We need an electric rod actuator for small factory machines: pressing, lifting and positioning, the jobs where our dealers' customers still fit air cylinders. We'd build about 400 a year to order. The selection tables will list 50 mm stroke, 424 N continuous and 1,270 N peak thrust, and 200 mm/s. It should lift 18 kg under power or move 60 kg on a level guide. The customer's guide takes the side loads, but the rod itself mustn't turn by more than a degree either way. It should come back to the same spot within 0.05 mm, and know where it is at switch-on without homing and without a battery to change. This version has no holding brake; the machine props an upright load where a fall could do harm.

Space is tight. With the rod home, everything including the rod's thread and the air fitting has to fit in 350 x 160 x 80 mm, cables aside, and weigh under 3.5 kg without cables. The rod ends in an M14 x 1.5 male stud, 31 mm long, to suit cylinder couplings. Machine plates come in two patterns, and it must bolt to either from below: two rows of M4 holes 26 mm apart, at any spacing along the rows, or four M6 holes on 172 x 31 mm.

It runs off our separate 100 W controller: 200 V three-phase for the motor, 5 V and an RS-485 pair for position. The controller end takes a four-pole plug at 7.62 mm pitch and a 26-pole half-pitch plug, on 5 m cables. Fitters want to unplug near the actuator and swap it without pulling cable through the machine. Expect indoor halls at 0 to 40 °C with dust about, so let it breathe through a 6 mm tube that can be led somewhere clean.

The designer's answer:

**Force and speed settle the screw**

The load cases are 424 N all day, 1,270 N for short presses, and 18 kg upright, which is 18 x 9.81 = 177 N. A 100 W motor at 3,000 rpm gives 0.318 N m, and 0.95 N m at peak. Through a ball screw of 4 mm lead at 85 %, that is 2π x 0.318 x 0.85 / 0.004 = 424 N, and 1,270 N at peak. The speed is 50 turns a second x 4 mm = 200 mm/s.

A 10 mm lead gives only 170 N, which can't even lift the 18 kg. A 2 mm lead needs 6,000 rpm. A trapezoidal screw of 4 mm lead would hold an upright load unpowered, but at about 45 % efficiency it gives some 225 N. So it is a rolled 12 x 4 ball screw, driven 1:1.

**Where the motor goes**

From the back of the screw's bearing block to the end of the stud is 269 mm. The motor unit is 102 mm long, so in line they take 371 mm before any coupling, and the limit is 350. Stacked above or below, the belt case would stand 122.5 mm high against 80. The motor therefore lies beside the body and faces rearward, with its axis 67.5 mm from the screw's.

Two gears at that distance would be 67.5 mm across in a case 55 mm high. A toothed belt fits: 3 mm pitch, 73 teeth, 10 mm wide, on two 28-tooth pulleys. The motor slides 5.5 mm inward in slots, which frees 11 mm of belt for fitting, and 2 mm outward for tension. It is pulled outward with 100 N before its screws are tightened.

**Taking the thrust**

An angular-contact pair, 8 x 22 x 7 each, fixes the screw in the rear block. The screw's ends are machined below the thread's root, so a pressed-on steel ring forms the bearings' shoulder. A spacer and an M8 x 1 locknut clamp the inner rings.

When the rod presses, the thrust runs rearward into a steel retainer and its four M3 screws: 1,270 / 4 = 318 N each, or 63 MPa on 5.03 mm². The retainer's flange stands 0.8 mm off the block, so its nose still clamps a bearing pair that is 0.5 mm narrow. Four M4 screws tie the rear block to the frame, at 36 MPa each.

The screw's free end runs in an acetal bush inside the hollow rod. The bush stays in the rod's 24 mm bore over the whole travel, with 1.5 mm to spare at the outer stop.

**A round rod that can't turn**

A key or flat on the rod would stop it turning, but would spoil the seal at the wiper. Instead, an aluminium carrier joins nut and rod and carries four acetal pads, which run in diagonal grooves inside the frame. A pad 6.1 mm wide in a 6.4 mm groove has 0.15 mm a side, and its flank ends 23.9 mm from the axis, so the rod turns 0.36° either way.

The rod is C45 tube, ground and hard chromed to 30 mm. It runs in a PTFE-lined bush 25 mm long. At its thinnest, over the thread reliefs, it carries 1,270 / 152 = 8 MPa. The stud is stainless steel with a 19 mm square for a spanner. Rubber rings stop the travel 4 mm beyond each end of the stroke.

**Body, fixing and breathing**

The frame is a 55 mm square extrusion. Bore, guide grooves and two T-slots on each face come in one profile; 142 mm x 400 is 57 m a year. Milled from solid, the inner grooves would need a 6 mm cutter that reaches 71 mm in from each end. The lower slots take M4 square nuts 26 mm apart, and the end blocks have the four M6 holes.

The moving rod displaces 704 mm² x 200 mm/s = 0.14 l/s, which passes an elbow for the 6 mm tube. A wiper seals the rod, and a sealing ring keeps belt dust out of the thrust bearings.

**The motor unit**

A frameless stator, 40 x 32, is bonded into an extruded housing, and the rotor onto a ground 42CrMo4 shaft. The air gap is (21 - 20) / 2 = 0.5 mm, so both housing bores are cut in one chucking. Bearings are a 6000 at the pulley and a 698 at the encoder. Both outer rings slide, and a wave washer takes up the difference in expansion between aluminium and steel.

**Knowing the position after a power cut**

The travel between stops is 58 mm, or 14.5 turns. A magnet on the shaft gives the angle within a turn. A 24-tooth pinion drives wheels of 25 and 23 teeth, each with its own magnet, and their drift against the shaft tells the turns apart. One wheel of 25 would repeat after 25 turns, enough for this stroke; the second gives an independent check. Nothing has to stay powered. Three magnetic sensors and the RS-485 driver go on one board, the sensors on the side that faces the magnets. The board still needs a small microcontroller, which reads the sensors, works out the turns and sends the position through the driver; the model doesn't yet have it.

**Leads and earth**

A box on the motor holds a clamp, a grommet and keyed connectors. Two short leads run rearward to inline connectors, where the 5 m cables unplug. Motor and encoder connectors differ in shape, so they can't be swapped. Encoder wires have their own way, walled off from the winding. The earth core has slack, so it is the last to take a pull, and serrated washers bite through the anodising to bond base and lid.

**Making 400 a year**

- Extruded 6063, cut and machined: frame, rear block, motor housing. The pulleys are turned from extruded toothed bar.
- Milled 6061: front block, motor bracket, covers, rear shield, gear cage, box and clamp. Pockets need corner radii that a cutter can reach. The guide pads are milled from acetal strip.
- Turned: collar, carrier, front shield, steel rings, rod, stud piece, shaft and tip bush. The collar's pilot and wiper groove share a chucking, as do the front shield's bearing seat and spigot.
- Hobbed: brass pinion and acetal wheels.
- Cut from sheet: rubber rings and grommet; the aluminium pulley flanges are laser-cut.

At this volume no piece needs a mould. Screw, bearings, belt, stator, rotor, seals, magnets and connectors are bought.

**Assembly and service**

Bearings and retainer go into the rear block, then the screw with nut, carrier and rod. The frame slides over them, followed by front block, collar and stud. Bracket and screw pulley come next, then the finished motor unit, belt and cover. A belt change means three cover screws and four motor screws; the zero must then be set again. Grease goes in through a plugged hole on top, which lines up with a hole in the carrier at home.

**Check against the brief**

- Stroke 50 mm, speed 200 mm/s: met.
- 424 N continuous: not shown yet. The sum has nothing to spare, and its 85 % is an assumption that must also cover belt, bearings, seals and pads. Thrust at the stud has to be measured; if it falls short, the motor needs more torque. Winding temperature and bearing life to be tested.
- 1,270 N peak: the motor gives it only if the 85 % holds, and the belt is in doubt. Peak torque pulls 0.95 / 0.0134 = 71 N. With 59 N on the motor each span would have only 29.5 N, and the slack one would go loose (29.5 - 71 / 2 is below zero). The pull is therefore 100 N, which leaves 50 - 35.5 = 14.5 N in the slack span. Before release the belt's rating has to be checked against 85.5 N in the tight one. Tooth jump is to be tested.
- 18 kg upright: met, 177 N of 424. 60 kg level: met; 2 m/s² takes 120 N of the 424, which leaves 304 N for the guide's friction, the drive's own inertia and any shortfall in efficiency.
- Rod twist: met when new, 0.36° of the 1° allowed, which would take 0.42 mm of play a side. Pad wear is to be tested.
- Return within 0.05 mm: to be tested. The nut's play counts if the rod arrives from both sides, so the screw's specification must hold it below 0.05 mm; it sets no limit yet.
- Position at switch-on, no battery: the geared magnets provide it, but the board's microcontroller has to be added before release; the sensors' reading errors are to be tested.
- Envelope: met, 314 x 143 x 70.5 mm in 350 x 160 x 80.
- Mass: estimated at 2.7 kg with the cables' plugs; to be weighed.
- Stud, tube, controller plugs and unplugging near the actuator: met.
- M6 pattern: met at peak thrust; friction of 0.15 needs 2,100 N a screw, 105 MPa in an M6, and class 8.8 yields at 640.
- M4 pattern: fits, but peak thrust isn't secured with the four nuts supplied. Friction of 0.15 needs 1,270 / (4 x 0.15) = 2,100 N a nut, or 1,050 N on each slot lip. Lips of 1.8 mm would reach 230 MPa, past yield. At 2.5 mm it is 6 x 1,050 x 0.83 / (7 x 2.5²) = 120 MPa, against 170 at yield, and 2 mm of wall is left to the bore and its guide grooves. The plate's M4 screws are tightened to 2 N m, or about 2,500 N each, which takes the lips to 142 MPa. But tightening by torque scatters by about a quarter: at 1,900 N a nut the actuator slips at 1,140 N, and at 3,100 N the lips reach 176 MPa. Before release it needs more nuts, each tightened less, or a stop on the plate that takes the thrust.
- Dust and 0 to 40 °C: to be tested.

Without a brake, an upright load can run the ball screw back when power goes, so the machine must prop it wherever a fall could do harm.

design.py (build123d, millimetres) builds the pieces and their assembly, and ends with product, the parts list, where each made piece names the folder of its shop programs. Its other words: bodies: what moves as one, the first standing still; joins: how the copies of a body hold; joints: a tree, each at 0 in the pose drawn; stops: copies that meet at the end of a range; couples: gears, screws, belts and cables; cables: drawn only; order: each copy with the way it comes from, and how far; show: about six seconds of the product at work; stands: false if it is held, hung or bolted down; mounted: what a wall, door or bench holds; in_place: wound, tied or threaded where it sits; carries: the load of its use; yearly: how many are made in a year; spec: the ratings, loads, sizes and flows of such a product; drives: what moves each axis; tools: tool points with their payload; unit: two parts of one bought reducer or screw. Part 1 of 3:

FILE: design.py
"""Electric rod actuator with a folded-back servo motor: 100 W, 4 mm lead, 50 mm stroke.

The rod runs along +x. Each piece is built with its own z along that axis, its x toward the motor and its y up;
the pieces of the connector box and the floor plugs are built lying, z up.
"""
import functools
import math

from build123d import *


# ---------------------------------------------------------------- body
BODY, CORNER_R = 55, 3
HALF = BODY / 2
COVER_L, BRACKET_L, REAR_L, FRAME_L, FRONT_L, COLLAR_L = 33, 12, 24, 142, 36, 11
FRAME_X = REAR_L
FRONT_X = FRAME_X + FRAME_L
COLLAR_X = FRONT_X + FRONT_L
LEAD_IN, EDGE = 0.5, 0.3  # chamfers of bores and spigots; broken edges
PILOT_PLAY, BOND_PLAY = 0.06, 0.03  # come off every spigot, and off every shaft seat that is bonded
BAND_W, BAND_DEPTH = 15, 0.4
SERRATIONS, SERRATION_PITCH, SERRATION_W, SERRATION_DEPTH = 7, 2, 1.6, 0.15
# T-slots for DIN 557 M4 square nuts, 7 across and 3.2 thick
SLOT_PITCH, SLOT_MOUTH, SLOT_LIP, SLOT_W, SLOT_DEPTH = 26, 4.3, 2.5, 7.3, 6  # four nuts hold the peak thrust on these lips
ENTRY_W, ENTRY_L, ENTRY_R = 8.4, 10.5, 1.6
FRAME_BORE, GUIDE_W, GUIDE_REACH = 43, 6.4, 24.6  # bore and guide grooves
SEAT_D, REAR_SPIGOT, FRONT_SPIGOT = 43.6, 3, 8  # spigots of the end blocks
HEAD_ROOM_D, HEAD_ROOM_L = 40, 2  # room for the nut screws while the rear bumper gives
TIE_PITCH, FRONT_TIE_DEPTH, REAR_TIE_DEPTH, REAR_TIE_SINK = 45, 14.5, 12.5, 5
DOWEL_D, DOWEL_L, DOWEL_HOLE, DOWEL_SEAT, DOWEL_SLIP = 2.5, 8, 4.5, 2.48, 2.6  # pressed into one piece, free in the other
FRAME_DOWEL, BRACKET_DOWEL = (0, -24.4), (0, 22.5)
AIR_X, AIR_SPOT_D, AIR_SPOT_DEPTH, GREASE_X, GREASE_HEAD, GREASE_SINK = 62.5, 12, 0.9, 75.5, 8, 8.2
MOUNT_PITCH, MOUNT_DEPTH = 31, 13  # M6 holes of the reference face, 12 usable

# ---------------------------------------------------------------- ball screw and its bearings
STROKE, OVERRUN, LEAD = 50, 4, 4
SCREW_D, BALL_D, SCREW_ROOT = 12, 2.4, 9.9
JOURNAL_D, SCREW_PULLEY_BORE = 8, 6
THRUST_D, THRUST_W, THRUST_X = 22, 7, 3
THRUST_END = THRUST_X + 2 * THRUST_W
THRUST_RELIEF_D, THRUST_RELIEF_L, SCREW_WAY = 18, 1, 14
RETAINER_D, RETAINER_L, RETAINER_BORE, RETAINER_PCD, RETAINER_DEPTH = 36, 4, 18, 29, 7.5
RETAINER_GAP = 0.8  # under its flange: its nose still clamps a matched pair that is 0.5 narrow, with 0.1 off on seat and nose
RETAINER_NOSE = THRUST_X + RETAINER_GAP
SEAL_D, SEAL_L, SEAL_WEB_D, SEAL_WEB_L = 18, 3, 14, 2  # seat of a sealing ring 12 x 18 x 3, which runs on the spacer
SPACER_D, SPACER_BORE, SPACER_L, LOCKNUT_D, LOCKNUT_L = 12, 8.1, 8.5, 15, 6.5
LOCKNUT_X = THRUST_X - SPACER_L - LOCKNUT_L
GROOVE_X, TIP_BUSH_X, TIP_BUSH_L, SCREW_END = 24, 176, 8, 187
SHOULDER_D, SHOULDER_BORE, SHOULDER_GRIP = 12.4, 8.5, 0.02  # the ring that is pressed on behind the rolled groove, as the bearings' shoulder
NUT_X, NUT_D, NUT_L, NUT_FLANGE_D, NUT_FLANGE_L, NUT_FLATS, NUT_PCD = 36, 22, 35, 42, 8, 30, 32  # body and flange of an SFU1204 nut
NUT_BOLT_ANGLES, NUT_SPARE_ANGLES, NUT_BOLT_DEPTH = (45, 135, 225, 315), (0, 180), 9.5  # the six holes of DIN 69051, four of them used
REAR_BUMPER, FRONT_BUMPER, BUMPER_SINK = (24, 14, 8), (41, 31, 5), 1  # outside, inside, thickness

# ---------------------------------------------------------------- rod
ROD_D, ROD_BORE, ROD_X, ROD_END = 29.94, 24, 100, 224  # 30 f7 once it is chromed
ROD_L = ROD_END - ROD_X
ROD_THREAD, ROD_PITCH, ROD_PILOT = 26, 1.5, 26.5
PLUG_PILOT_L, PLUG_RELIEF_D, RELIEF_L, PLUG_L = 3, 23.6, 3, 16  # the threaded ends that enter the rod
SOCKET_PILOT_L, SOCKET_L = 4, 20.5
CARRIER_X = NUT_X + NUT_FLANGE_L
CARRIER_L = ROD_X - CARRIER_X
CARRIER_D, CARRIER_BORE, WAIST_D, WAIST = 42, 18, 28, (14, 34)
GUIDE_ANGLE, PAD_W, PAD_L, PAD_H, PAD_FLOOR, PAD_Z, GREASE_WAY = 45, 6, 18, 5.4, 19, 45, 3
TIP_BUSH_D, TIP_BUSH_BORE, VENT_D, VENT_PCD = 23.8, 8.1, 3, 16
BUSH_D, BUSH_L, BUSH_SEAT_L, ROD_WAY = 34, 25, 27.5, 31  # wrapped bush 30 x 34 x 25, ISO 3547
COLLAR_D, COLLAR_PILOT_L, COLLAR_PCD, COLLAR_SINK, COLLAR_DEPTH = 50, 2, 43, 3, 7
WIPER_D, WIPER_L, WIPER_Z, WIPER_MOUTH = 38, 5, 2, 34  # groove of a DH 30 wiper
TIP_FLANGE_D, TIP_FLANGE_L, TIP_SQUARE, TIP_CORNERS, TIP_SQUARE_L = 29.5, 4, 19, 26, 10
STUD_D, STUD_PITCH, STUD_L, STUD_RELIEF_D = 14, 1.5, 31, 11.6  # M14 x 1.5, the rod end of pneumatic cylinders
TIP_HOLLOW_D, TIP_HOLLOW_L = 18, 17
TIP_NUT_X = ROD_END + TIP_FLANGE_L + TIP_SQUARE_L
TIP_X = TIP_NUT_X + STUD_L

# ---------------------------------------------------------------- belt drive: 3 mm pitch, 73 teeth, 1 to 1
BELT_PITCH, BELT_TEETH, BELT_W, BELT_BACK, PULLEY_TEETH = 3, 73, 10, 1.2, 28
MOTOR_Y = (BELT_TEETH - PULLEY_TEETH) * BELT_PITCH / 2
PULLEY_D = round(PULLEY_TEETH * BELT_PITCH / math.pi - 0.76, 2)
GROOVE_D, GROOVE_DEPTH, GROOVE_FLANK, TOOTH_R = 1.9, 1.28, 15, 0.3  # HTD 3M
GROOVE_R = (PULLEY_D + GROOVE_D) / 2 - GROOVE_DEPTH
PULLEY_X, PULLEY_FACE, PULLEY_L, HUB_D, SET_SCREW_Z = -13, 11.5, 22, 18, 18
FLANGE_D, FLANGE_T, FLANGE_BORE = 29.5, 1, 20
SWAGE_BORE, SWAGE_D, SWAGE_H = 18, 21.2, 0.8
HUB_Z = 2 * FLANGE_T + PULLEY_FACE
FLAT_DEPTH, FLAT_L = 0.5, 9
SHAFT_END = PULLEY_X - PULLEY_L
CASE_W = BODY + MOTOR_Y
SLACK_TRAVEL, TENSION_TRAVEL = 5.5, 2  # slid in, the way round one pulley and over the other's flange is 217.4, within the belt's 219; it slides out to tension it
SLOT_TRAVEL, SLOT_SHIFT = SLACK_TRAVEL + TENSION_TRAVEL, (TENSION_TRAVEL - SLACK_TRAVEL) / 2
MOTOR_PILOT, MOTOR_BOLTS, MOTOR_SINK_W, MOTOR_SINK = 30, (36, 43), 9.6, 5  # the screws stand closer across, so that the housing covers their slots
BRACKET_BOLTS, BRACKET_SINK, BRACKET_DEPTH = (44, 20), 4.5, 10
BRACKET_POCKET, BRACKET_POCKET_X, BRACKET_POCKET_DEPTH = (15, 27), 35.5, 9
COVER_WALL, COVER_FLOOR, COVER_EDGE_R, COVER_POCKET_R, COVER_BOSS_D, COVER_SINK, COVER_DEPTH = 2.5, 2.5, 2, 5.5, 9.5, 17, 7.5
COVER_SCREWS = [(-22, 22), (-22, -22), (MOTOR_Y + 22.5, 0)]
COVER_DOWELS = [(MOTOR_Y / 2, 24), (MOTOR_Y / 2, -24)]

# ---------------------------------------------------------------- motor unit; its z is the product's x
MOTOR, HOUSING_L, SHIELD_L, CAP_L = 52, 66, 6, 30
DECK_X = HOUSING_L + SHIELD_L
STATOR_D, STATOR_BORE, STATOR_X, STACK_L, END_TURNS, ROTOR_D, ROTOR_BORE = 40, 21, 15, 32, 6, 20, 12
HOUSING_BORE, FRONT_SHIELD_FLANGE, FRONT_SHIELD_FLANGE_L, MOTOR_PILOT_L = 38, 48, 3.5, 5
FRONT_SHIELD_PCD, FRONT_SHIELD_SINK, FRONT_SHIELD_DEPTH = 42, 2.2, 5.5
LINER_T, LINER_L = 0.25, 8  # insulating paper round the end turns, 2 past them; both shields stand 3 or more off
MOTOR_BOLT_DEPTH = 9
DRIVE_BEARING, DRIVE_X, TAIL_BEARING, TAIL_X = (10, 26, 8), -2, (8, 19, 6), 62  # bore, outside, width
DRIVE_END = DRIVE_X + DRIVE_BEARING[2]
RING_PLAY = 0.02  # both outer rings slide: the wave washer holds the shaft against the rear shield, hot or cold
WAVE_GAP = 1
SHAFT_D, SHAFT_COLLAR_D, SHAFT_WAY = 8, 14, 11
SHIELD_BOLTS, SHIELD_SINK, SHIELD_DEPTH, SHIELD_PILOT, SHIELD_PILOT_L = 35, 3, 6, STATOR_D - 0.1, 8
CAP_BOLTS, CAP_BORE, CAP_FLOOR, CAP_SCALLOP, CAP_DEPTH, CAP_EDGE, SCALLOP_R = 44, 43, 2.5, 9, 9, 1, 3.5
RING_H = 1.5  # the ring that centres encoder cover and gear cage
PHASE_X, PHASE_WAY = 55, 5.5  # the phase wires alone enter the winding's room
SIGNAL_X, WIRE_WAY, WIRE_WAY_Y = 61.5, (9, 4.5), 16.5  # the encoder's wires turn inside the rear shield's pilot, behind earthed metal
WIRE_PIT_W, WIRE_PIT_Y = 10, 14
SLEEVE_WALL, SLEEVE_L, PHASE_SLEEVE_L = 0.5, 14.5, 13  # the sleeves that line these ways

# ---------------------------------------------------------------- battery-less absolute encoder
MODULE, BACKLASH, PINION_TEETH, WHEEL_TEETH = 0.5, 0.08, 24, (25, 23)
WHEEL_AT = [side * MODULE * (PINION_TEETH + teeth) / 2 for side, teeth in zip((1, -1), WHEEL_TEETH)]
GEAR_X, GEAR_FACE, GEAR_L = DECK_X + 1, 3, 8.8
PINION_BORE, PINION_HUB, PINION_SEAT_L, PINION_SCREW_Z, PINION_FLAT = 5, 10.5, 6, 4.5, 0.4
WHEEL_HUB, WHEEL_BORE, WHEEL_BORE_L, AXLE_L = 6, 2.6, 6, 10  # each wheel runs on one dowel, well below its magnet; its bore widens with heat
SHAFT_MAGNET, WHEEL_MAGNET = (6, 2.5), (3, 1.5)  # 1.4 from the sensors' dies they give 58 and 53 mT, of the 35 to 70 that these need
SHAFT_MAGNET_SEAT, WHEEL_MAGNET_SEAT = SHAFT_MAGNET[0] + 0.1, WHEEL_MAGNET[0] - 0.1
CAGE_D, CAGE_L, CAGE_ROOM_W, CAGE_ROOM_L, CAGE_POST_D, CAGE_POST_L, HUB_ROOM = 40, 12, 15, 4.2, 5, 5.5, 1
CAGE_SCREWS = [(16.5 * math.cos(math.radians(a)), 16.5 * math.sin(math.radians(a))) for a in (45, 135, 270)]
CAGE_PLAY, CAGE_DEPTH, NOTCH_W, NOTCH_Y, NOTCH_R = 0.06, 4, 9, 14, 2.2
BOARD_X, BOARD_T, HEADER_Y = DECK_X + CAGE_L, 1, 8.5
ANGLE_SENSOR, LINE_DRIVER, DRIVER_Y = (5, 4.4, 1.1, 6.4, 14, 0.65), (4.9, 3.9, 1.6, 6, 8, 1.27), -4  # long, wide, high, across the leads, leads, their pitch

# ---------------------------------------------------------------- connector box, on top of the motor housing
BOX_L, BOX_W, BOX_R, BOX_BASE_H, BOX_LID_H = 64, 37, 1.5, 5, 12
BOX_X, BOX_Z = HOUSING_L - BOX_L / 2, HALF + MOTOR / 2
BOX_BOLTS, BOX_SCALLOP, BOX_DEPTH = (40, 30), 4.5, 6.5
LID_WALL, LID_ROOM_H, LID_GATE_L, LID_GATE_W, LID_POCKET_R = 2, 10.2, 7, 20.6, 2.2
LEAD_D, LEAD_PITCH, GROMMET_W, GROMMET_T, GROMMET_H, GROMMET_HOLE = 7, 13, 24, 4, 11.8, 6.6
LEAD_Z = BOX_Z + BOX_BASE_H + LID_ROOM_H / 2
GROMMET_X = HOUSING_L - BOX_L + LID_GATE_L / 2
CLAMP_X, CLAMP_W, CLAMP_H, CLAMP_T, CLAMP_SINK = 23, 26, 9.5, 7.5, 4
CLAMP_NOTCH, CLAMP_RIB, CLAMP_RIB_T = (7.2, 6.4), (6.4, 5.6), 2.5  # wide, high; the rib in each notch leaves 82 % of a lead's section
JACKET_X, RELAY_X, RELAY_L, STAR_T, TERMINAL_T = 31, 42, 7, 0.4, 0.8  # the jackets end 4 past the clamp
EARTH_AT, BOND_AT = (31, -13), (46, 13)  # x, and y from the motor's axis: the earth screw, and the screw that bonds base and shield
EARTH_WINDOW, EARTH_LOOP_R, SLEEVE_ROOM = (22, 7), 5, 0.5  # the earth core's slack lies in this window of the base

# metric coarse threads: pitch, clearance hole, counterbore; socket screws: head, its height, key
PITCH = {2: 0.4, 2.5: 0.45, 3: 0.5, 4: 0.7, 5: 0.8, 6: 1}
CLEAR = {2: 2.4, 2.5: 2.9, 3: 3.4, 4: 4.5, 5: 5.5}
SINK = {2: 4.2, 2.5: 5, 3: 6, 4: 7.6}
HEAD = {2: (3.8, 2, 1.5), 2.5: (4.5, 2.5, 2), 3: (5.5, 3, 2.5), 4: (7, 4, 3), 5: (8.5, 5, 4)}
RUN_OUT, DRILL_POINT = 2, 140  # pitches drilled past a blind thread; the drills' point angle


# ================================================================ sketches and features that pieces share
def grid(across, up=None):
    up = across if up is None else up
    return [(sx * across / 2, sy * up / 2) for sx, sy in ((1, 1), (-1, 1), (-1, -1), (1, -1))]


def polar(d, angles):
    return [(d / 2 * math.cos(math.radians(a)), d / 2 * math.sin(math.radians(a))) for a in angles]


def chamfered(*corners):
    """A turned outline as (diameter, z) points; a third number is the chamfer at that corner."""
    points = []
    for k, (d, z, *size) in enumerate(corners):
        if not size:
            points.append((d, z))
            continue
        for other in (corners[k - 1], corners[(k + 1) % len(corners)]):
            run = math.hypot((other[0] - d) / 2, other[1] - z)
            points.append((d + (other[0] - d) * size[0] / run, z + (other[1] - z) * size[0] / run))
    return points


def half_section(points):
    with BuildSketch(Plane.XZ) as section:
        with BuildLine():
            Polyline([(d / 2, z) for d, z in points], close=True)
        make_face()
    return section.sketch


def ring_profile(outside, inside, length, edge=0.0):
    cut = (edge,) if edge else ()
    return chamfered((inside, 0, *cut), (outside, 0, *cut), (outside, length, *cut), (inside, length, *cut))


def ring_section(outside, inside, length, edge=0.0):
    return half_section(ring_profile(outside, inside, length, edge))


def cutter(points):
    with BuildPart() as tool:
        revolve(half_section(points), Axis.Z)
    return tool.part


def point_of(d):
    return d / 2 / math.tan(math.radians(DRILL_POINT / 2))


def tapped_hole(m, depth):
    """A blind thread from z = 0 downward, with the tap drill's run-out and point."""
    core, drilled = m - PITCH[m], depth + RUN_OUT * PITCH[m]
    return cutter([(0, 0), (m, 0), (m, -depth), (core, -depth), (core, -drilled), (0, -drilled - point_of(core))])


def drilled_hole(d, depth):
    return cutter([(0, 0), (d, 0), (d, -depth), (0, -depth - point_of(d))])


def reamed_hole(d, depth):
    core, drilled = round(d - 0.1, 1), depth + 0.6
    return cutter([(0, 0), (d, 0), (d, -depth), (core, -depth), (core, -drilled), (0, -drilled - point_of(core))])


def stepped_bore(*steps):
    """Bores from z = 0 downward as (diameter, depth), with a lead-in at the mouth."""
    points, top = [(0, 0), (steps[0][0] + 2 * LEAD_IN, 0)], LEAD_IN
    for d, depth in steps:
        points += [(d, -top), (d, -depth)]
        top = depth
    return cutter(points + [(0, -top)])


def upper(points, z):
    return Locations([Pos(x, y, z) for x, y in points])


def lower(points, z=0):
    return Locations([Pos(x, y, z) * Rot(180, 0, 0) for x, y in points])


def radial(angle, r, z, aside=0):
    """A place on the side of a piece, its z pointing away from the piece's axis."""
    return Rot(0, 0, angle) * Pos(r, aside, z) * Rot(0, 90, 0)


AXIS = [(0, 0)]
TIES = grid(TIE_PITCH)
RETAINER_SCREWS = polar(RETAINER_PCD, (45, 135, 225, 315))
COLLAR_SCREWS = polar(COLLAR_PCD, (0, 90, 180, 270))
FRONT_SHIELD_SCREWS = polar(FRONT_SHIELD_PCD, (45, 135, 225, 315))
NUT_SCREWS = polar(NUT_PCD, NUT_BOLT_ANGLES)
MOTOR_SCREWS = [(MOTOR_Y + x, y) for x, y in grid(*MOTOR_BOLTS)]
MOTOR_SLOTS = [(x + SLOT_SHIFT, y) for x, y in MOTOR_SCREWS]


def block_section():
    """The body's outline, with a serrated band on each face."""
    with BuildSketch() as section:
        RectangleRounded(BODY, BODY, CORNER_R)
        floor = HALF - BAND_DEPTH
        with PolarLocations(0, 4):
            Polygon((floor, -BAND_W / 2), (HALF, -BAND_W / 2 - BAND_DEPTH), (HALF, BAND_W / 2 + BAND_DEPTH), (floor, BAND_W / 2), align=None, mode=Mode.SUBTRACT)
            with GridLocations(0, SERRATION_PITCH, 1, SERRATIONS):
                Polygon((floor - SERRATION_DEPTH, 0), (floor, -SERRATION_W / 2), (floor, SERRATION_W / 2), align=None, mode=Mode.SUBTRACT)
    return section.sketch


def frame_section():
    with BuildSketch() as section:
        add(block_section())
        Circle(FRAME_BORE / 2, mode=Mode.SUBTRACT)
        with PolarLocations(GUIDE_REACH / 2, 4, GUIDE_ANGLE):
            RectangleRounded(GUIDE_REACH, GUIDE_W, 0.4, mode=Mode.SUBTRACT)
        with PolarLocations(HALF - SLOT_DEPTH, 4):
            with GridLocations(0, SLOT_PITCH, 1, 2):
                RectangleRounded(SLOT_DEPTH - SLOT_LIP, SLOT_W, 0.4, align=(Align.MIN, Align.CENTER), mode=Mode.SUBTRACT)
                Rectangle(SLOT_DEPTH, SLOT_MOUTH, align=(Align.MIN, Align.CENTER), mode=Mode.SUBTRACT)
    return section.sketch


def broken_bar(length):
    """The body's outline with both ends' edges broken, which shows as a seam at each joint."""
    with BuildPart() as bar:
        with BuildSketch():
            RectangleRounded(BODY, BODY, CORNER_R)
        extrude(amount=length)
        chamfer(bar.edges().filter_by(Plane.XY), EDGE)
    return bar.part


def case_outline():
    with BuildSketch() as outline:
        with Locations((MOTOR_Y / 2, 0)):
            RectangleRounded(CASE_W, BODY, CORNER_R)
    return outline.sketch


def cover_pocket():
    with BuildSketch() as pocket:
        with Locations((MOTOR_Y / 2, 0)):
            Rectangle(CASE_W - 2 * COVER_WALL, BODY - 2 * COVER_WALL)
        with Locations(COVER_SCREWS):
            Circle(COVER_BOSS_D / 2, mode=Mode.SUBTRACT)
        with Locations(COVER_DOWELS):
            Circle(DOWEL_D + 0.5, mode=Mode.SUBTRACT)
        fillet(pocket.vertices(), COVER_POCKET_R)
    return pocket.sketch


def bracket_pocket():
    with BuildSketch() as pocket:
        with Locations((BRACKET_POCKET_X, 0)):
            RectangleRounded(*BRACKET_POCKET, 4.5)
    return pocket.sketch


def lid_pocket():
    """A channel, open to the rear, that widens between the screws."""
    with BuildSketch() as pocket:
        with Locations((BOX_L / 2 - LID_WALL, 0)):
            RectangleRounded(BOX_L + 2 * LID_POCKET_R, LID_GATE_W, LID_POCKET_R, align=(Align.MAX, Align.CENTER))
        RectangleRounded(BOX_BOLTS[0] - BOX_BOLTS[1] + LID_GATE_W, BOX_W - 2 * LID_WALL, LID_POCKET_R)
    return pocket.sketch


def earth_window():
    with BuildSketch() as window:
        with Locations((EARTH_AT[0] - EARTH_WINDOW[1] / 2 - BOX_X, EARTH_AT[1])):
            SlotOverall(*EARTH_WINDOW, align=(Align.MIN, Align.CENTER))
    return window.sketch


def signal_window():
    with BuildSketch() as window:
        with Locations((SIGNAL_X - BOX_X, 0)):
            SlotOverall(WIRE_WAY[0] + SLEEVE_ROOM, WIRE_WAY[1] + SLEEVE_ROOM, rotation=90)
    return window.sketch


def encoder_outline(d):
    """A disc with the notch that the encoder's wires pass."""
    with BuildSketch() as outline:
        Circle(d / 2)
        with Locations((0, NOTCH_Y)):
            RectangleRounded(NOTCH_W, d, NOTCH_R, align=(Align.CENTER, Align.MIN), mode=Mode.SUBTRACT)
    return outline.sketch


def gear_section(teeth):
    """Involute teeth at 20 degrees, one of them on +x."""
    pitch_r = MODULE * teeth / 2
    base, root, tip = pitch_r * math.cos(math.radians(20)), pitch_r - 1.25 * MODULE, pitch_r + MODULE
    involute = lambda r: math.tan(math.acos(base / r)) - math.acos(base / r)
    half = lambda r: (math.pi * MODULE / 2 - BACKLASH) / (2 * pitch_r) + involute(pitch_r) - involute(max(r, base))
    with BuildSketch() as section:
        with BuildLine():
            for k in range(teeth):
                spot = lambda r, side, n=k: Vector(r, 0).rotate(Axis.Z, 360 * n / teeth + side * math.degrees(half(r)))
                for side in (-1, 1):
                    Line(spot(root, side), spot(base, side))
                    ThreePointArc(spot(base, side), spot(pitch_r, side), spot(tip, side))
                RadiusArc(spot(tip, -1), spot(tip, 1), -tip)
                RadiusArc(spot(root, 1), spot(root, -1, k + 1), -root)
        make_face()
    return section.sketch


def plug_end(z, way):
    """The pilot, relief and thread that enter the rod, from its shoulder at z."""
    pilot = ROD_PILOT - PILOT_PLAY
    return [(pilot, z), (pilot, z + way * PLUG_PILOT_L, EDGE), (PLUG_RELIEF_D, z + way * PLUG_PILOT_L), (PLUG_RELIEF_D, z + way * (PLUG_PILOT_L + RELIEF_L)),
            (ROD_THREAD, z + way * (PLUG_PILOT_L + RELIEF_L)), (ROD_THREAD, z + way * PLUG_L, 1.2)]


def cut_flats(d):
    """Two flats at right angles on a shaft's pulley end, for the set screws."""
    with Locations([radial(a, d / 2 - FLAT_DEPTH, SHAFT_END + FLAT_L / 2) for a in (0, 90)]):
        Box(FLAT_L, d, d, align=(Align.CENTER, Align.CENTER, Align.MIN), mode=Mode.SUBTRACT)


# ================================================================ body
def make_frame():
    with BuildPart() as frame:
        extrude(frame_section(), FRAME_L)
        add(broken_bar(FRAME_L), mode=Mode.INTERSECT)
        with lower(AXIS):
            add(stepped_bore((SEAT_D, REAR_SPIGOT + 0.5)), mode=Mode.SUBTRACT)
        with upper(AXIS, FRAME_L):
            add(stepped_bore((SEAT_D, FRONT_SPIGOT + 0.5)), mode=Mode.SUBTRACT)
        with BuildSketch(Plane.XY.offset(FRAME_L)):  # where the square nuts enter the slots
            with PolarLocations(HALF - SLOT_DEPTH, 4):
                with GridLocations(0, SLOT_PITCH, 1, 2):
                    RectangleRounded(2 * SLOT_DEPTH, ENTRY_W, ENTRY_R, align=(Align.MIN, Align.CENTER))
        extrude(amount=-ENTRY_L, mode=Mode.SUBTRACT)
        with lower(TIES):
            add(tapped_hole(4, REAR_TIE_DEPTH), mode=Mode.SUBTRACT)
        with upper(TIES, FRAME_L):
            add(tapped_hole(5, FRONT_TIE_DEPTH), mode=Mode.SUBTRACT)
        with Locations(Pos(*FRAME_DOWEL, 0) * Rot(180, 0, 0), Pos(*FRAME_DOWEL, FRAME_L)):
            add(drilled_hole(DOWEL_SLIP, DOWEL_HOLE), mode=Mode.SUBTRACT)
        with Locations(radial(180, HALF, AIR_X - FRAME_X)):
            CounterBoreHole(3, AIR_SPOT_D / 2, AIR_SPOT_DEPTH, HALF / 2)
        with Locations(radial(90, HALF - BAND_DEPTH, GREASE_X - FRAME_X)):
            CounterSinkHole(2, GREASE_SINK / 2, HALF / 2, 90)
    return frame.part


def make_rear_block():
    length = REAR_L + REAR_SPIGOT
    with BuildPart() as block:
        extrude(block_section(), REAR_L)
        add(broken_bar(REAR_L), mode=Mode.INTERSECT)
        revolve(half_section(chamfered((0, REAR_L), (SEAT_D - PILOT_PLAY, REAR_L), (SEAT_D - PILOT_PLAY, length, LEAD_IN), (0, length))), Axis.Z)
        with lower(AXIS):
            add(stepped_bore((THRUST_D, THRUST_END), (THRUST_RELIEF_D, THRUST_END + THRUST_RELIEF_L), (SCREW_WAY, length)), mode=Mode.SUBTRACT)
        with upper(AXIS, length):
            Hole(HEAD_ROOM_D / 2, HEAD_ROOM_L)
            Hole(REAR_BUMPER[0] / 2 + 0.1, HEAD_ROOM_L + BUMPER_SINK)
        with lower(TIES):
            CounterBoreHole(CLEAR[4] / 2, SINK[4] / 2, REAR_TIE_SINK)
        with lower(RETAINER_SCREWS):
            add(tapped_hole(3, RETAINER_DEPTH), mode=Mode.SUBTRACT)
        with lower(grid(*BRACKET_BOLTS)):
            add(tapped_hole(4, BRACKET_DEPTH), mode=Mode.SUBTRACT)
        with Locations(Pos(*BRACKET_DOWEL, 0) * Rot(180, 0, 0), Pos(*FRAME_DOWEL, REAR_L)):
            add(reamed_hole(DOWEL_SEAT, DOWEL_HOLE), mode=Mode.SUBTRACT)
        with Locations([radial(270, HALF, REAR_L / 2, side * MOUNT_PITCH / 2) for side in (1, -1)]):
            add(tapped_hole(6, MOUNT_DEPTH), mode=Mode.SUBTRACT)
    return block.part


def make_front_block():
    with BuildPart() as block:
        with BuildSketch():
            RectangleRounded(BODY, BODY, CORNER_R)
        extrude(amount=FRONT_L)
        revolve(half_section(chamfered((0, 0), (SEAT_D - PILOT_PLAY, 0), (SEAT_D - PILOT_PLAY, -FRONT_SPIGOT, EDGE), (0, -FRONT_SPIGOT))), Axis.Z)
        with upper(AXIS, FRONT_L):
            add(stepped_bore((BUSH_D, BUSH_SEAT_L), (ROD_WAY, FRONT_L + FRONT_SPIGOT)), mode=Mode.SUBTRACT)
        with lower(AXIS, -FRONT_SPIGOT):
            Hole(FRONT_BUMPER[0] / 2 + 0.1, BUMPER_SINK)
        with upper(TIES, FRONT_L):
            Hole(CLEAR[5] / 2)
        with upper(COLLAR_SCREWS, FRONT_L):
            add(tapped_hole(2.5, COLLAR_DEPTH), mode=Mode.SUBTRACT)
        with lower([FRAME_DOWEL]):
            add(reamed_hole(DOWEL_SEAT, DOWEL_HOLE), mode=Mode.SUBTRACT)
        with Locations([radial(270, HALF, FRONT_L / 2, side * MOUNT_PITCH / 2) for side in (1, -1)]):
            add(tapped_hole(6, MOUNT_DEPTH), mode=Mode.SUBTRACT)
    return block.part


COLLAR_PROFILE = chamfered(
    (ROD_WAY, -COLLAR_PILOT_L), (BUSH_D - PILOT_PLAY, -COLLAR_PILOT_L, EDGE), (BUSH_D - PILOT_PLAY, 0), (COLLAR_D, 0, EDGE), (COLLAR_D, COLLAR_L, LEAD_IN),
    (WIPER_MOUTH, COLLAR_L, LEAD_IN), (WIPER_MOUTH, WIPER_Z + WIPER_L), (WIPER_D, WIPER_Z + WIPER_L), (WIPER_D, WIPER_Z), (ROD_WAY, WIPER_Z))


def make_collar():
    with BuildPart() as collar:
        revolve(half_section(COLLAR_PROFILE), Axis.Z)
        with upper(COLLAR_SCREWS, COLLAR_L):
            CounterBoreHole(CLEAR[2.5] / 2, SINK[2.5] / 2, COLLAR_SINK)
    return collar.part


RETAINER_PROFILE = chamfered(
    (SEAL_D, -RETAINER_L, EDGE), (RETAINER_D - PILOT_PLAY, -RETAINER_L, LEAD_IN), (RETAINER_D - PILOT_PLAY, 0, EDGE),
    (THRUST_D - PILOT_PLAY, 0), (THRUST_D - PILOT_PLAY, RETAINER_NOSE, EDGE), (RETAINER_BORE, RETAINER_NOSE),
    (RETAINER_BORE, SEAL_L + SEAL_WEB_L - RETAINER_L), (SEAL_WEB_D, SEAL_L + SEAL_WEB_L - RETAINER_L), (SEAL_WEB_D, SEAL_L - RETAINER_L), (SEAL_D, SEAL_L - RETAINER_L))


def make_bearing_retainer():
    with BuildPart() as retainer:
        revolve(half_section(RETAINER_PROFILE), Axis.Z)
        with upper(RETAINER_SCREWS, 0):
            Hole(CLEAR[3] / 2)
    return retainer.part


SPACER_PROFILE = ring_profile(SPACER_D, SPACER_BORE, SPACER_L, EDGE)


def make_bearing_spacer():
    with BuildPart() as spacer:
        revolve(half_section(SPACER_PROFILE), Axis.Z)
    return spacer.part


SHOULDER_L = GROOVE_X - THRUST_END
SHOULDER_PROFILE = ring_profile(SHOULDER_D, SHOULDER_BORE, SHOULDER_L, EDGE)


def make_shoulder_ring():
    with BuildPart() as ring:
        revolve(half_section(SHOULDER_PROFILE), Axis.Z)
    return ring.part


def make_bumper(outside, inside, thickness):
    with BuildPart() as bumper:
        with BuildSketch():
            Circle(outside / 2)
            Circle(inside / 2, mode=Mode.SUBTRACT)
        extrude(amount=thickness)
    return bumper.part


def make_rear_bumper():
    return make_bumper(*REAR_BUMPER)


def make_front_bumper():
    return make_bumper(*FRONT_BUMPER)


# ================================================================ rod
CARRIER_PROFILE = chamfered(
    (NUT_D + PILOT_PLAY, 0, LEAD_IN), (CARRIER_D, 0, LEAD_IN), (CARRIER_D, WAIST[0]), (WAIST_D, WAIST[0]), (WAIST_D, WAIST[1]), (CARRIER_D, WAIST[1]),
    (CARRIER_D, CARRIER_L, LEAD_IN), *plug_end(CARRIER_L, 1), (CARRIER_BORE, CARRIER_L + PLUG_L),
    (CARRIER_BORE, NUT_L - NUT_FLANGE_L + 0.5), (NUT_D + PILOT_PLAY, NUT_L - NUT_FLANGE_L + 0.5))


def make_nut_carrier():
    with BuildPart() as carrier:
        revolve(half_section(CARRIER_PROFILE), Axis.Z)
        with lower(NUT_SCREWS):
            add(tapped_hole(4, NUT_BOLT_DEPTH), mode=Mode.SUBTRACT)
        with BuildSketch(*[Plane(radial(a, PAD_FLOOR, PAD_Z)) for a in (0, 90, 180, 270)]):
            SlotOverall(PAD_L, PAD_W)
        extrude(amount=PAD_H, mode=Mode.SUBTRACT)
        with Locations(radial(90 - GUIDE_ANGLE, WAIST_D / 2, GREASE_X - CARRIER_X)):  # under the grease plug at home; it also vents the rod
            Hole(GREASE_WAY / 2, WAIST_D / 2)
    return carrier.part


def make_guide_pad():
    with BuildPart() as pad:
        with BuildSketch():
            SlotOverall(PAD_L, PAD_W + 0.1)
        extrude(amount=PAD_H)
        chamfer(pad.edges().group_by(Axis.Z)[-1], LEAD_IN)
    return pad.part


def rod_socket(z, way):
    """Pilot, thread and relief in one end of the rod, from its face inward."""
    return [(ROD_PILOT, z, EDGE), (ROD_PILOT, z + way * SOCKET_PILOT_L), (ROD_THREAD, z + way * SOCKET_PILOT_L), (ROD_THREAD, z + way * (SOCKET_L - RELIEF_L)),
            (ROD_PILOT, z + way * (SOCKET_L - RELIEF_L)), (ROD_PILOT, z + way * SOCKET_L), (ROD_BORE, z + way * SOCKET_L)]


ROD_PROFILE = chamfered((ROD_D, 0, EDGE), (ROD_D, ROD_L, LEAD_IN), *rod_socket(ROD_L, -1), *rod_socket(0, 1)[::-1])


def make_rod():
    with BuildPart() as rod:
        revolve(half_section(ROD_PROFILE), Axis.Z)
    return rod.part


TIP_SHOULDER = TIP_FLANGE_L + TIP_SQUARE_L
TIP_PROFILE = chamfered(
    (0, TIP_HOLLOW_L - PLUG_L + point_of(TIP_HOLLOW_D)), (TIP_HOLLOW_D, TIP_HOLLOW_L - PLUG_L), (TIP_HOLLOW_D, -PLUG_L), *plug_end(0, -1)[::-1],
    (TIP_FLANGE_D, 0, EDGE), (TIP_FLANGE_D, TIP_FLANGE_L, LEAD_IN), (TIP_CORNERS, TIP_FLANGE_L), (TIP_CORNERS, TIP_SHOULDER, LEAD_IN), (STUD_RELIEF_D, TIP_SHOULDER),
    (STUD_RELIEF_D, TIP_SHOULDER + RELIEF_L), (STUD_D, TIP_SHOULDER + RELIEF_L), (STUD_D, TIP_SHOULDER + STUD_L, 1.2), (0, TIP_SHOULDER + STUD_L))


def make_tip_adapter():
    with BuildPart() as tip:
        revolve(half_section(TIP_PROFILE), Axis.Z)
        with BuildSketch(Plane.XY.offset(TIP_FLANGE_L)):
            Circle(TIP_FLANGE_D / 2)
            Rectangle(TIP_SQUARE, TIP_SQUARE, mode=Mode.SUBTRACT)
        extrude(amount=TIP_SQUARE_L, mode=Mode.SUBTRACT)
    return tip.part


TIP_BUSH_PROFILE = ring_profile(TIP_BUSH_D, TIP_BUSH_BORE, TIP_BUSH_L, LEAD_IN)
TIP_VENTS = polar(VENT_PCD, (0, 90, 180, 270))


def make_screw_tip_bush():
    with BuildPart() as bush:
        revolve(half_section(TIP_BUSH_PROFILE), Axis.Z)
        with upper(TIP_VENTS, TIP_BUSH_L):  # the air in the rod passes here
            Hole(VENT_D / 2)
    return bush.part


# ================================================================ belt drive
def make_motor_bracket():
    with BuildPart() as bracket:
        extrude(case_outline(), BRACKET_L)
        with upper(AXIS, BRACKET_L):
            add(stepped_bore((RETAINER_D, BRACKET_L)), mode=Mode.SUBTRACT)
        with BuildSketch():  # the motor slides in these to tension the belt
            with Locations((MOTOR_Y + SLOT_SHIFT, 0)):
                SlotCenterToCenter(SLOT_TRAVEL, MOTOR_PILOT + 0.05)
            with Locations(MOTOR_SLOTS):
                SlotCenterToCenter(SLOT_TRAVEL, CLEAR[4])
        extrude(amount=BRACKET_L, mode=Mode.SUBTRACT)
        chamfer(bracket.faces().sort_by(Axis.Z)[-1].inner_wires().sort_by_distance((MOTOR_Y, 0, BRACKET_L))[0].edges(), LEAD_IN)
        with BuildSketch():
            with Locations(MOTOR_SLOTS):
                SlotCenterToCenter(SLOT_TRAVEL, MOTOR_SINK_W)
        extrude(amount=MOTOR_SINK, mode=Mode.SUBTRACT)
        extrude(bracket_pocket(), BRACKET_POCKET_DEPTH, mode=Mode.SUBTRACT)
        with lower(grid(*BRACKET_BOLTS)):
            CounterBoreHole(CLEAR[4] / 2, SINK[4] / 2, BRACKET_SINK)
        with lower(COVER_SCREWS):
            add(tapped_hole(3, COVER_DEPTH), mode=Mode.SUBTRACT)
        with lower(COVER_DOWELS):
            add(reamed_hole(DOWEL_SEAT, DOWEL_HOLE), mode=Mode.SUBTRACT)
        with upper([BRACKET_DOWEL], BRACKET_L):
            add(drilled_hole(DOWEL_SLIP, DOWEL_HOLE), mode=Mode.SUBTRACT)
        chamfer([e for f in bracket.faces().filter_by(Plane.XY).sort_by(SortBy.AREA)[-2:] for e in f.outer_wire().edges()], EDGE)
    return bracket.part


def make_pulley_cover():
    with BuildPart() as cover:
        extrude(case_outline(), COVER_L)
        fillet(cover.edges().group_by(Axis.Z)[0], COVER_EDGE_R)
        chamfer(cover.edges().group_by(Axis.Z)[-1], EDGE)
        extrude(Pos(0, 0, COVER_FLOOR) * cover_pocket(), COVER_L, mode=Mode.SUBTRACT)
        with lower(COVER_SCREWS):
            CounterBoreHole(CLEAR[3] / 2, SINK[3] / 2, COVER_SINK)
        with upper(COVER_DOWELS, COVER_L):
            add(drilled_hole(DOWEL_SLIP, DOWEL_HOLE), mode=Mode.SUBTRACT)
    return cover.part


SET_SCREW_ANGLES = (0, 270)
LIP_H = round(SWAGE_H * (SWAGE_D**2 - SWAGE_BORE**2) / (FLANGE_BORE**2 - SWAGE_BORE**2), 2)  # the lip before it is swaged


def pulley_section():
    """Round grooves with flared flanks and rounded tooth tips, one groove on +x."""
    flank = math.radians(GROOVE_FLANK)
    x, y = -GROOVE_D / 2 * math.sin(flank), GROOVE_D / 2 * math.cos(flank)
    mouth = y + GROOVE_D * math.tan(flank)
    with BuildSketch() as section:
        Circle(PULLEY_D / 2)
        with PolarLocations(GROOVE_R, PULLEY_TEETH):
            Circle(GROOVE_D / 2, mode=Mode.SUBTRACT)
            Polygon((x, -y), (x + GROOVE_D, -mouth), (x + GROOVE_D, mouth), (x, y), align=None, mode=Mode.SUBTRACT)
        fillet([v for v in section.vertices() if math.hypot(v.X, v.Y) > PULLEY_D / 2 - 0.01], TOOTH_R)
    return section.sketch


def pulley_profile(bore, rim, swaged):
    """Each flange sits on a lip, which is swaged over it."""
    head, height = (SWAGE_D, SWAGE_H) if swaged else (FLANGE_BORE, LIP_H)
    lip = [(SWAGE_BORE, 0), (SWAGE_BORE, -height), (head, -height), *[(head, 0), (FLANGE_BORE, 0)] * swaged, (FLANGE_BORE, FLANGE_T), (rim, FLANGE_T)]
    return chamfered((bore, 0, EDGE), *lip, *[(d, HUB_Z - z) for d, z in lip[:0:-1]], (HUB_D, PULLEY_L, LEAD_IN), (bore, PULLEY_L, EDGE))


def make_pulley(bore, swaged=True):
    with BuildPart() as pulley:
        extrude(Pos(0, 0, -LIP_H) * pulley_section(), PULLEY_L + LIP_H)
        revolve(half_section(pulley_profile(bore, FLANGE_D, swaged)), Axis.Z, mode=Mode.INTERSECT)
        with Locations([radial(a, HUB_D / 2, SET_SCREW_Z) for a in SET_SCREW_ANGLES]):
            Hole(2, HUB_D / 2 - bore / 4)
    return pulley.part


def make_motor_pulley():
    return make_pulley(SHAFT_D)


def make_screw_pulley():
    return make_pulley(SCREW_PULLEY_BORE)


def make_pulley_flange():
    with BuildPart() as flange:
        with BuildSketch():
            Circle(FLANGE_D / 2)
            Circle(FLANGE_BORE / 2 + 0.05, mode=Mode.SUBTRACT)
        extrude(amount=FLANGE_T)
    return flange.part


# ================================================================ motor unit
def motor_outline():
    with BuildSketch() as outline:
        RectangleRounded(MOTOR, MOTOR, CORNER_R)
    return outline.sketch


PHASE_AT = (PHASE_X, -LEAD_PITCH / 2)
HOUSING_BOX_HOLES = [radial(90, MOTOR / 2, x, -y) for x, y in [*((BOX_X + x, y) for x, y in grid(*BOX_BOLTS)), EARTH_AT, BOND_AT]]


def make_motor_housing():
    with BuildPart() as housing:
        extrude(motor_outline(), HOUSING_L)
        with upper(AXIS, HOUSING_L):
            add(stepped_bore((STATOR_D, HOUSING_L - STATOR_X), (HOUSING_BORE, HOUSING_L)), mode=Mode.SUBTRACT)
        with lower(AXIS):
            Hole(FRONT_SHIELD_FLANGE / 2 + 0.1, FRONT_SHIELD_FLANGE_L)
        with lower(FRONT_SHIELD_SCREWS, FRONT_SHIELD_FLANGE_L):
            add(tapped_hole(2, FRONT_SHIELD_DEPTH), mode=Mode.SUBTRACT)
        with lower(grid(*MOTOR_BOLTS)):
            add(tapped_hole(4, MOTOR_BOLT_DEPTH), mode=Mode.SUBTRACT)
        with upper(grid(CAP_BOLTS), HOUSING_L):
            add(tapped_hole(3, CAP_DEPTH), mode=Mode.SUBTRACT)
        with upper(grid(SHIELD_BOLTS), HOUSING_L):
            add(tapped_hole(2.5, SHIELD_DEPTH), mode=Mode.SUBTRACT)
        with Locations(HOUSING_BOX_HOLES):
            add(tapped_hole(3, BOX_DEPTH), mode=Mode.SUBTRACT)
        with Locations(radial(90, MOTOR / 2, PHASE_AT[0], -PHASE_AT[1])):
            Hole(PHASE_WAY / 2, MOTOR / 4)
        with BuildSketch(Plane(radial(90, MOTOR / 2, SIGNAL_X))):
            SlotOverall(*WIRE_WAY, rotation=90)
        extrude(amount=-MOTOR / 4, mode=Mode.SUBTRACT)
    return housing.part


FRONT_SHIELD_PROFILE = chamfered(
    (SHAFT_WAY, -MOTOR_PILOT_L), (MOTOR_PILOT - PILOT_PLAY, -MOTOR_PILOT_L, LEAD_IN), (MOTOR_PILOT - PILOT_PLAY, 0), (FRONT_SHIELD_FLANGE, 0, EDGE),
    (FRONT_SHIELD_FLANGE, FRONT_SHIELD_FLANGE_L, EDGE), (HOUSING_BORE - PILOT_PLAY, FRONT_SHIELD_FLANGE_L), (HOUSING_BORE - PILOT_PLAY, DRIVE_END, LEAD_IN),
    (DRIVE_BEARING[1] + RING_PLAY, DRIVE_END, LEAD_IN), (DRIVE_BEARING[1] + RING_PLAY, DRIVE_X - WAVE_GAP), (SHAFT_WAY, DRIVE_X - WAVE_GAP))


def make_front_shield():
    with BuildPart() as shield:
        revolve(half_section(FRONT_SHIELD_PROFILE), Axis.Z)
        with lower(FRONT_SHIELD_SCREWS):
            CounterBoreHole(CLEAR[2] / 2, SINK[2] / 2, FRONT_SHIELD_SINK)
    return shield.part


TAIL_SEAT_L, TAIL_RELIEF_D, TAIL_RELIEF_L = TAIL_X + TAIL_BEARING[2] - HOUSING_L + SHIELD_PILOT_L, 16, 0.5


def make_rear_shield():
    with BuildPart() as shield:
        extrude(motor_outline(), SHIELD_L)
        revolve(half_section(chamfered((0, 0), (SHIELD_PILOT, 0), (SHIELD_PILOT, -SHIELD_PILOT_L, LEAD_IN), (0, -SHIELD_PILOT_L))), Axis.Z)
        revolve(half_section(chamfered((CAGE_D, SHIELD_L), (CAP_BORE - PILOT_PLAY, SHIELD_L), (CAP_BORE - PILOT_PLAY, SHIELD_L + RING_H, EDGE), (CAGE_D, SHIELD_L + RING_H, EDGE))), Axis.Z)
        with lower(AXIS, -SHIELD_PILOT_L):
            add(stepped_bore((TAIL_BEARING[1] + RING_PLAY, TAIL_SEAT_L), (TAIL_RELIEF_D, TAIL_SEAT_L + TAIL_RELIEF_L), (SHAFT_D + 1, SHIELD_PILOT_L + SHIELD_L)), mode=Mode.SUBTRACT)
        with upper(grid(CAP_BOLTS), SHIELD_L):
            Hole(CLEAR[3] / 2)
        with upper(grid(SHIELD_BOLTS), SHIELD_L):
            CounterBoreHole(CLEAR[2.5] / 2, SINK[2.5] / 2, SHIELD_SINK)
        with upper(CAGE_SCREWS, SHIELD_L):
            add(tapped_hole(2, CAGE_DEPTH), mode=Mode.SUBTRACT)
        with upper([(x, 0) for x in WHEEL_AT], SHIELD_L):
            add(reamed_hole(DOWEL_SEAT, DOWEL_HOLE), mode=Mode.SUBTRACT)
        with BuildSketch(Plane.XY.offset(SHIELD_L)):
            with Locations((0, WIRE_WAY_Y)):
                SlotOverall(*WIRE_WAY)
        extrude(amount=SIGNAL_X - DECK_X, mode=Mode.SUBTRACT)
        with BuildSketch(Plane(radial(90, WIRE_PIT_Y, SIGNAL_X - HOUSING_L))):  # the pit in which the wires turn upward
            SlotOverall(WIRE_PIT_W, WIRE_WAY[1], rotation=90)
        extrude(amount=MOTOR / 4, mode=Mode.SUBTRACT)
    return shield.part


# diameter and end of each step, from the pulley to the encoder; bearing seats are k5
SHAFT_STEPS = [(SHAFT_D - 0.02, PULLEY_X), (DRIVE_BEARING[0] - 0.2, DRIVE_X), (DRIVE_BEARING[0] + 0.005, DRIVE_END), (SHAFT_COLLAR_D, STATOR_X),
               (ROTOR_BORE - BOND_PLAY, STATOR_X + STACK_L), (ROTOR_BORE - 1, TAIL_X), (TAIL_BEARING[0] + 0.005, TAIL_X + TAIL_BEARING[2]),
               (TAIL_BEARING[0] - 0.5, GEAR_X), (PINION_BORE - 0.02, GEAR_X + PINION_SEAT_L)]


def shaft_profile(steps, start):
    corners = [(0, start)]
    for k, (d, end) in enumerate(steps):
        before, after = steps[k - 1][0] if k else 0, steps[k + 1][0] if k + 1 < len(steps) else 0
        corners += [(d, start, EDGE) if d - before > 0.8 else (d, start), (d, end, EDGE) if d - after > 0.8 else (d, end)]
        start = end
    return chamfered(*corners, (0, start))


def make_motor_shaft():
    with BuildPart() as shaft:
        revolve(half_section(shaft_profile(SHAFT_STEPS, SHAFT_END)), Axis.Z)
        cut_flats(SHAFT_D)
        with Locations(radial(90, PINION_BORE / 2 - PINION_FLAT, GEAR_X + GEAR_FACE)):  # for the pinion's set screw
            Box(PINION_SEAT_L, PINION_BORE, PINION_BORE, align=(Align.MAX, Align.CENTER, Align.MIN), mode=Mode.SUBTRACT)
    return shaft.part


def make_encoder_cover():
    with BuildPart() as cover:
        extrude(motor_outline(), CAP_L)
        chamfer(cover.edges().group_by(Axis.Z)[-1], CAP_EDGE)
        with lower(AXIS):
            add(stepped_bore((CAP_BORE, CAP_L - CAP_FLOOR)), mode=Mode.SUBTRACT)
        with BuildSketch(Plane.XY.offset(CAP_L)):
            with Locations(grid(CAP_BOLTS + 2 * SCALLOP_R)):
                RectangleRounded(4 * SCALLOP_R, 4 * SCALLOP_R, SCALLOP_R)
        extrude(amount=-CAP_SCALLOP, mode=Mode.SUBTRACT)
        with lower(grid(CAP_BOLTS)):
            Hole(CLEAR[3] / 2)
    return cover.part


def make_encoder_pinion():
    with BuildPart() as pinion:
        extrude(gear_section(PINION_TEETH), GEAR_FACE)
        Cylinder(PINION_HUB / 2, GEAR_L, align=(Align.CENTER, Align.CENTER, Align.MIN))
        with upper(AXIS, GEAR_L):
            CounterBoreHole(PINION_BORE / 2, SHAFT_MAGNET_SEAT / 2, SHAFT_MAGNET[1])
        with Locations(radial(90, PINION_HUB / 2, PINION_SCREW_Z)):
            Hole(1, PINION_HUB / 2)
    return pinion.part


WHEEL_FOOT = GEAR_X - DECK_X

def wheel_profile(rim):
    return chamfered((0, -WHEEL_FOOT), (WHEEL_HUB, -WHEEL_FOOT), (WHEEL_HUB, 0), (rim, 0), (rim, GEAR_FACE), (WHEEL_HUB, GEAR_FACE), (WHEEL_HUB, GEAR_L, EDGE), (0, GEAR_L))


def make_encoder_wheel(teeth):
    with BuildPart() as wheel:
        extrude(gear_section(teeth), GEAR_FACE)
        revolve(half_section(wheel_profile(WHEEL_HUB + 1)), Axis.Z)
        with lower(AXIS, -WHEEL_FOOT):
            add(reamed_hole(WHEEL_BORE, WHEEL_BORE_L), mode=Mode.SUBTRACT)
        with upper(AXIS, GEAR_L):
            Hole(WHEEL_MAGNET_SEAT / 2, WHEEL_MAGNET[1])
    return wheel.part


def make_large_encoder_wheel():
    return make_encoder_wheel(WHEEL_TEETH[0])


def make_small_encoder_wheel():
    return make_encoder_wheel(WHEEL_TEETH[1])


def cage_room():
    with BuildSketch() as room:
        SlotCenterToCenter(CAGE_D, CAGE_ROOM_W)
    return room.sketch


def make_gear_cage():
    """It keeps the wheels on their axles and carries the board; no hub touches it."""
    with BuildPart() as cage:
        extrude(encoder_outline(CAGE_D - CAGE_PLAY), CAGE_L - CAGE_POST_L)
        with upper(CAGE_SCREWS, 0):
            Cylinder(CAGE_POST_D / 2, CAGE_L, align=(Align.CENTER, Align.CENTER, Align.MIN))
            Hole(CLEAR[2] / 2)
        extrude(cage_room(), CAGE_ROOM_L, mode=Mode.SUBTRACT)
        Hole((PINION_HUB + HUB_ROOM) / 2)
        with upper([(x, 0) for x in WHEEL_AT], CAGE_L):
            Hole((WHEEL_HUB + HUB_ROOM) / 2)
    return cage.part


def make_encoder_board():
    with BuildPart() as board:
        extrude(encoder_outline(CAGE_D), BOARD_T)
        with upper(CAGE_SCREWS, BOARD_T):
            Hole(1.1)
    return board.part


# ================================================================ connector box
def box_outline():
    with BuildSketch() as outline:
        RectangleRounded(BOX_L, BOX_W, BOX_R)
    return outline.sketch


CLAMP_SCREWS = [(CLAMP_X - BOX_X, 0)]
BASE_SCREWS = [*grid(*BOX_BOLTS), (BOND_AT[0] - BOX_X, BOND_AT[1])]
PHASE_HOLES = [(PHASE_AT[0] - BOX_X, PHASE_AT[1])]


def make_box_base():
    with BuildPart() as base:
        extrude(box_outline(), BOX_BASE_H)
        extrude(earth_window(), BOX_BASE_H, mode=Mode.SUBTRACT)
        extrude(signal_window(), BOX_BASE_H, mode=Mode.SUBTRACT)
        with upper(PHASE_HOLES, BOX_BASE_H):
            Hole((PHASE_WAY + SLEEVE_ROOM) / 2)
        with upper(BASE_SCREWS, BOX_BASE_H):
            Hole(CLEAR[3] / 2)
        with upper(CLAMP_SCREWS, BOX_BASE_H):
            Hole(1.25)
    return base.part


def make_box_lid():
    with BuildPart() as lid:
        extrude(box_outline(), BOX_LID_H)
        chamfer(lid.edges().group_by(Axis.Z)[-1], LEAD_IN)
        extrude(lid_pocket(), LID_ROOM_H, mode=Mode.SUBTRACT)
        with BuildSketch():  # the slot that holds the grommet
            with Locations((GROMMET_X - BOX_X, 0)):
                SlotCenterToCenter(GROMMET_W, GROMMET_T + 0.1, rotation=90)
        extrude(amount=LID_ROOM_H, mode=Mode.SUBTRACT)
        with BuildSketch(Plane.XY.offset(BOX_LID_H)):
            with Locations(grid(BOX_BOLTS[0], BOX_W)):
                SlotCenterToCenter(BOX_W - BOX_BOLTS[1], 2 * SCALLOP_R, rotation=90)
        extrude(amount=-BOX_SCALLOP, mode=Mode.SUBTRACT)
        with lower(grid(*BOX_BOLTS)):
            Hole(CLEAR[3] / 2)
    return lid.part


def clamp_outline(width, height):
    with BuildSketch() as outline:
        Rectangle(CLAMP_W, CLAMP_H, align=(Align.CENTER, Align.MIN))
        with GridLocations(LEAD_PITCH, 0, 2, 1):
            SlotOverall(2 * height, width, rotation=90, mode=Mode.SUBTRACT)
    return outline.sketch


def make_cable_clamp():
    with BuildPart() as clamp:
        extrude(clamp_outline(*CLAMP_NOTCH), CLAMP_T)
        extrude(Pos(0, 0, (CLAMP_T - CLAMP_RIB_T) / 2) * clamp_outline(*CLAMP_RIB), CLAMP_RIB_T)
        with Locations(radial(90, CLAMP_H, CLAMP_T / 2)):
            CounterBoreHole(CLEAR[2.5] / 2, SINK[2.5] / 2, CLAMP_SINK)
    return clamp.part


def make_grommet():
    with BuildPart() as grommet:
        with BuildSketch():
            RectangleRounded(GROMMET_W, GROMMET_H, 0.5)
            with GridLocations(LEAD_PITCH, 0, 2, 1):
                Circle(GROMMET_HOLE / 2, mode=Mode.SUBTRACT)
        extrude(amount=GROMMET_T)
    return grommet.part


# ================================================================ bought parts
@functools.cache
def make_cap_screw(m, length):
    head, height, key = HEAD[m]
    with BuildPart() as screw:
        revolve(half_section(chamfered((0, -length), (m, -length, 0.12 * m), (m, 0), (head, 0), (head, height, 0.1 * m), (0, height))), Axis.Z)
        with BuildSketch(Plane.XY.offset(height)):
            RegularPolygon(key / 2, 6, major_radius=False)
        extrude(amount=-0.55 * height, mode=Mode.SUBTRACT)
    return screw.part


@functools.cache
def make_set_screw(m, length):
    with BuildPart() as screw:
        revolve(half_section(chamfered((0, -length), (m, -length, 0.11 * m), (m, 0), (0, 0))), Axis.Z)
        with BuildSketch():
            RegularPolygon(m / 4, 6, major_radius=False)
        extrude(amount=-m / 2, mode=Mode.SUBTRACT)
    return screw.part


def make_grease_plug():
    with BuildPart() as screw:
        revolve(half_section(chamfered((0, -5), (4, -5, 0.4), (4, 2 - GREASE_HEAD / 2), (GREASE_HEAD, 0), (0, 0))), Axis.Z)
        with BuildSketch(Plane.XZ, Plane.YZ):
            Polygon((-2.2, 0), (-0.6, -2.2), (0.6, -2.2), (2.2, 0), align=None)
        extrude(amount=0.45, both=True, mode=Mode.SUBTRACT)
    return screw.part


@functools.cache
def make_ring(outside, inside, length, edge=0.0):
    with BuildPart() as ring:
        revolve(ring_section(outside, inside, length, edge), Axis.Z)
    return ring.part


@functools.cache
def make_pin(d, length, edge):
    with BuildPart() as pin:
        Cylinder(d / 2, length, align=(Align.CENTER, Align.CENTER, Align.MIN))
        chamfer(pin.edges().filter_by(GeomType.CIRCLE), edge)
    return pin.part


def bearing_split(bore, outside):
    return bore + 0.32 * (outside - bore)


def ball_track(bore, outside, width, play):
    """The ring that the balls sweep; it dips into the inner ring's groove."""
    ball = 0.2 * (outside - bore)
    with BuildSketch(Plane.XZ) as track:
        with Locations((bearing_split(bore, outside) / 2 + 0.25 * ball, width / 2)):
            Circle(ball / 2 + play)
    return track.sketch


@functools.cache
def make_inner_ring(bore, outside, width):
    with BuildPart() as ring:
        revolve(ring_section(bearing_split(bore, outside), bore, width, 0.2), Axis.Z)
        revolve(ball_track(bore, outside, width, 0.03), Axis.Z, mode=Mode.SUBTRACT)
    return ring.part


@functools.cache
def make_outer_ring(bore, outside, width):
    """The outer ring, with the balls and shields as one recessed body."""
    land, inside = outside - 0.3 * (outside - bore), bearing_split(bore, outside) + 0.1
    with BuildPart() as ring:
        revolve(half_section(chamfered((inside, 0.4), (land, 0.4), (land, 0), (outside, 0, EDGE), (outside, width, EDGE), (land, width), (land, width - 0.4), (inside, width - 0.4))), Axis.Z)
        revolve(ball_track(bore, outside, width, 0), Axis.Z)
    return ring.part
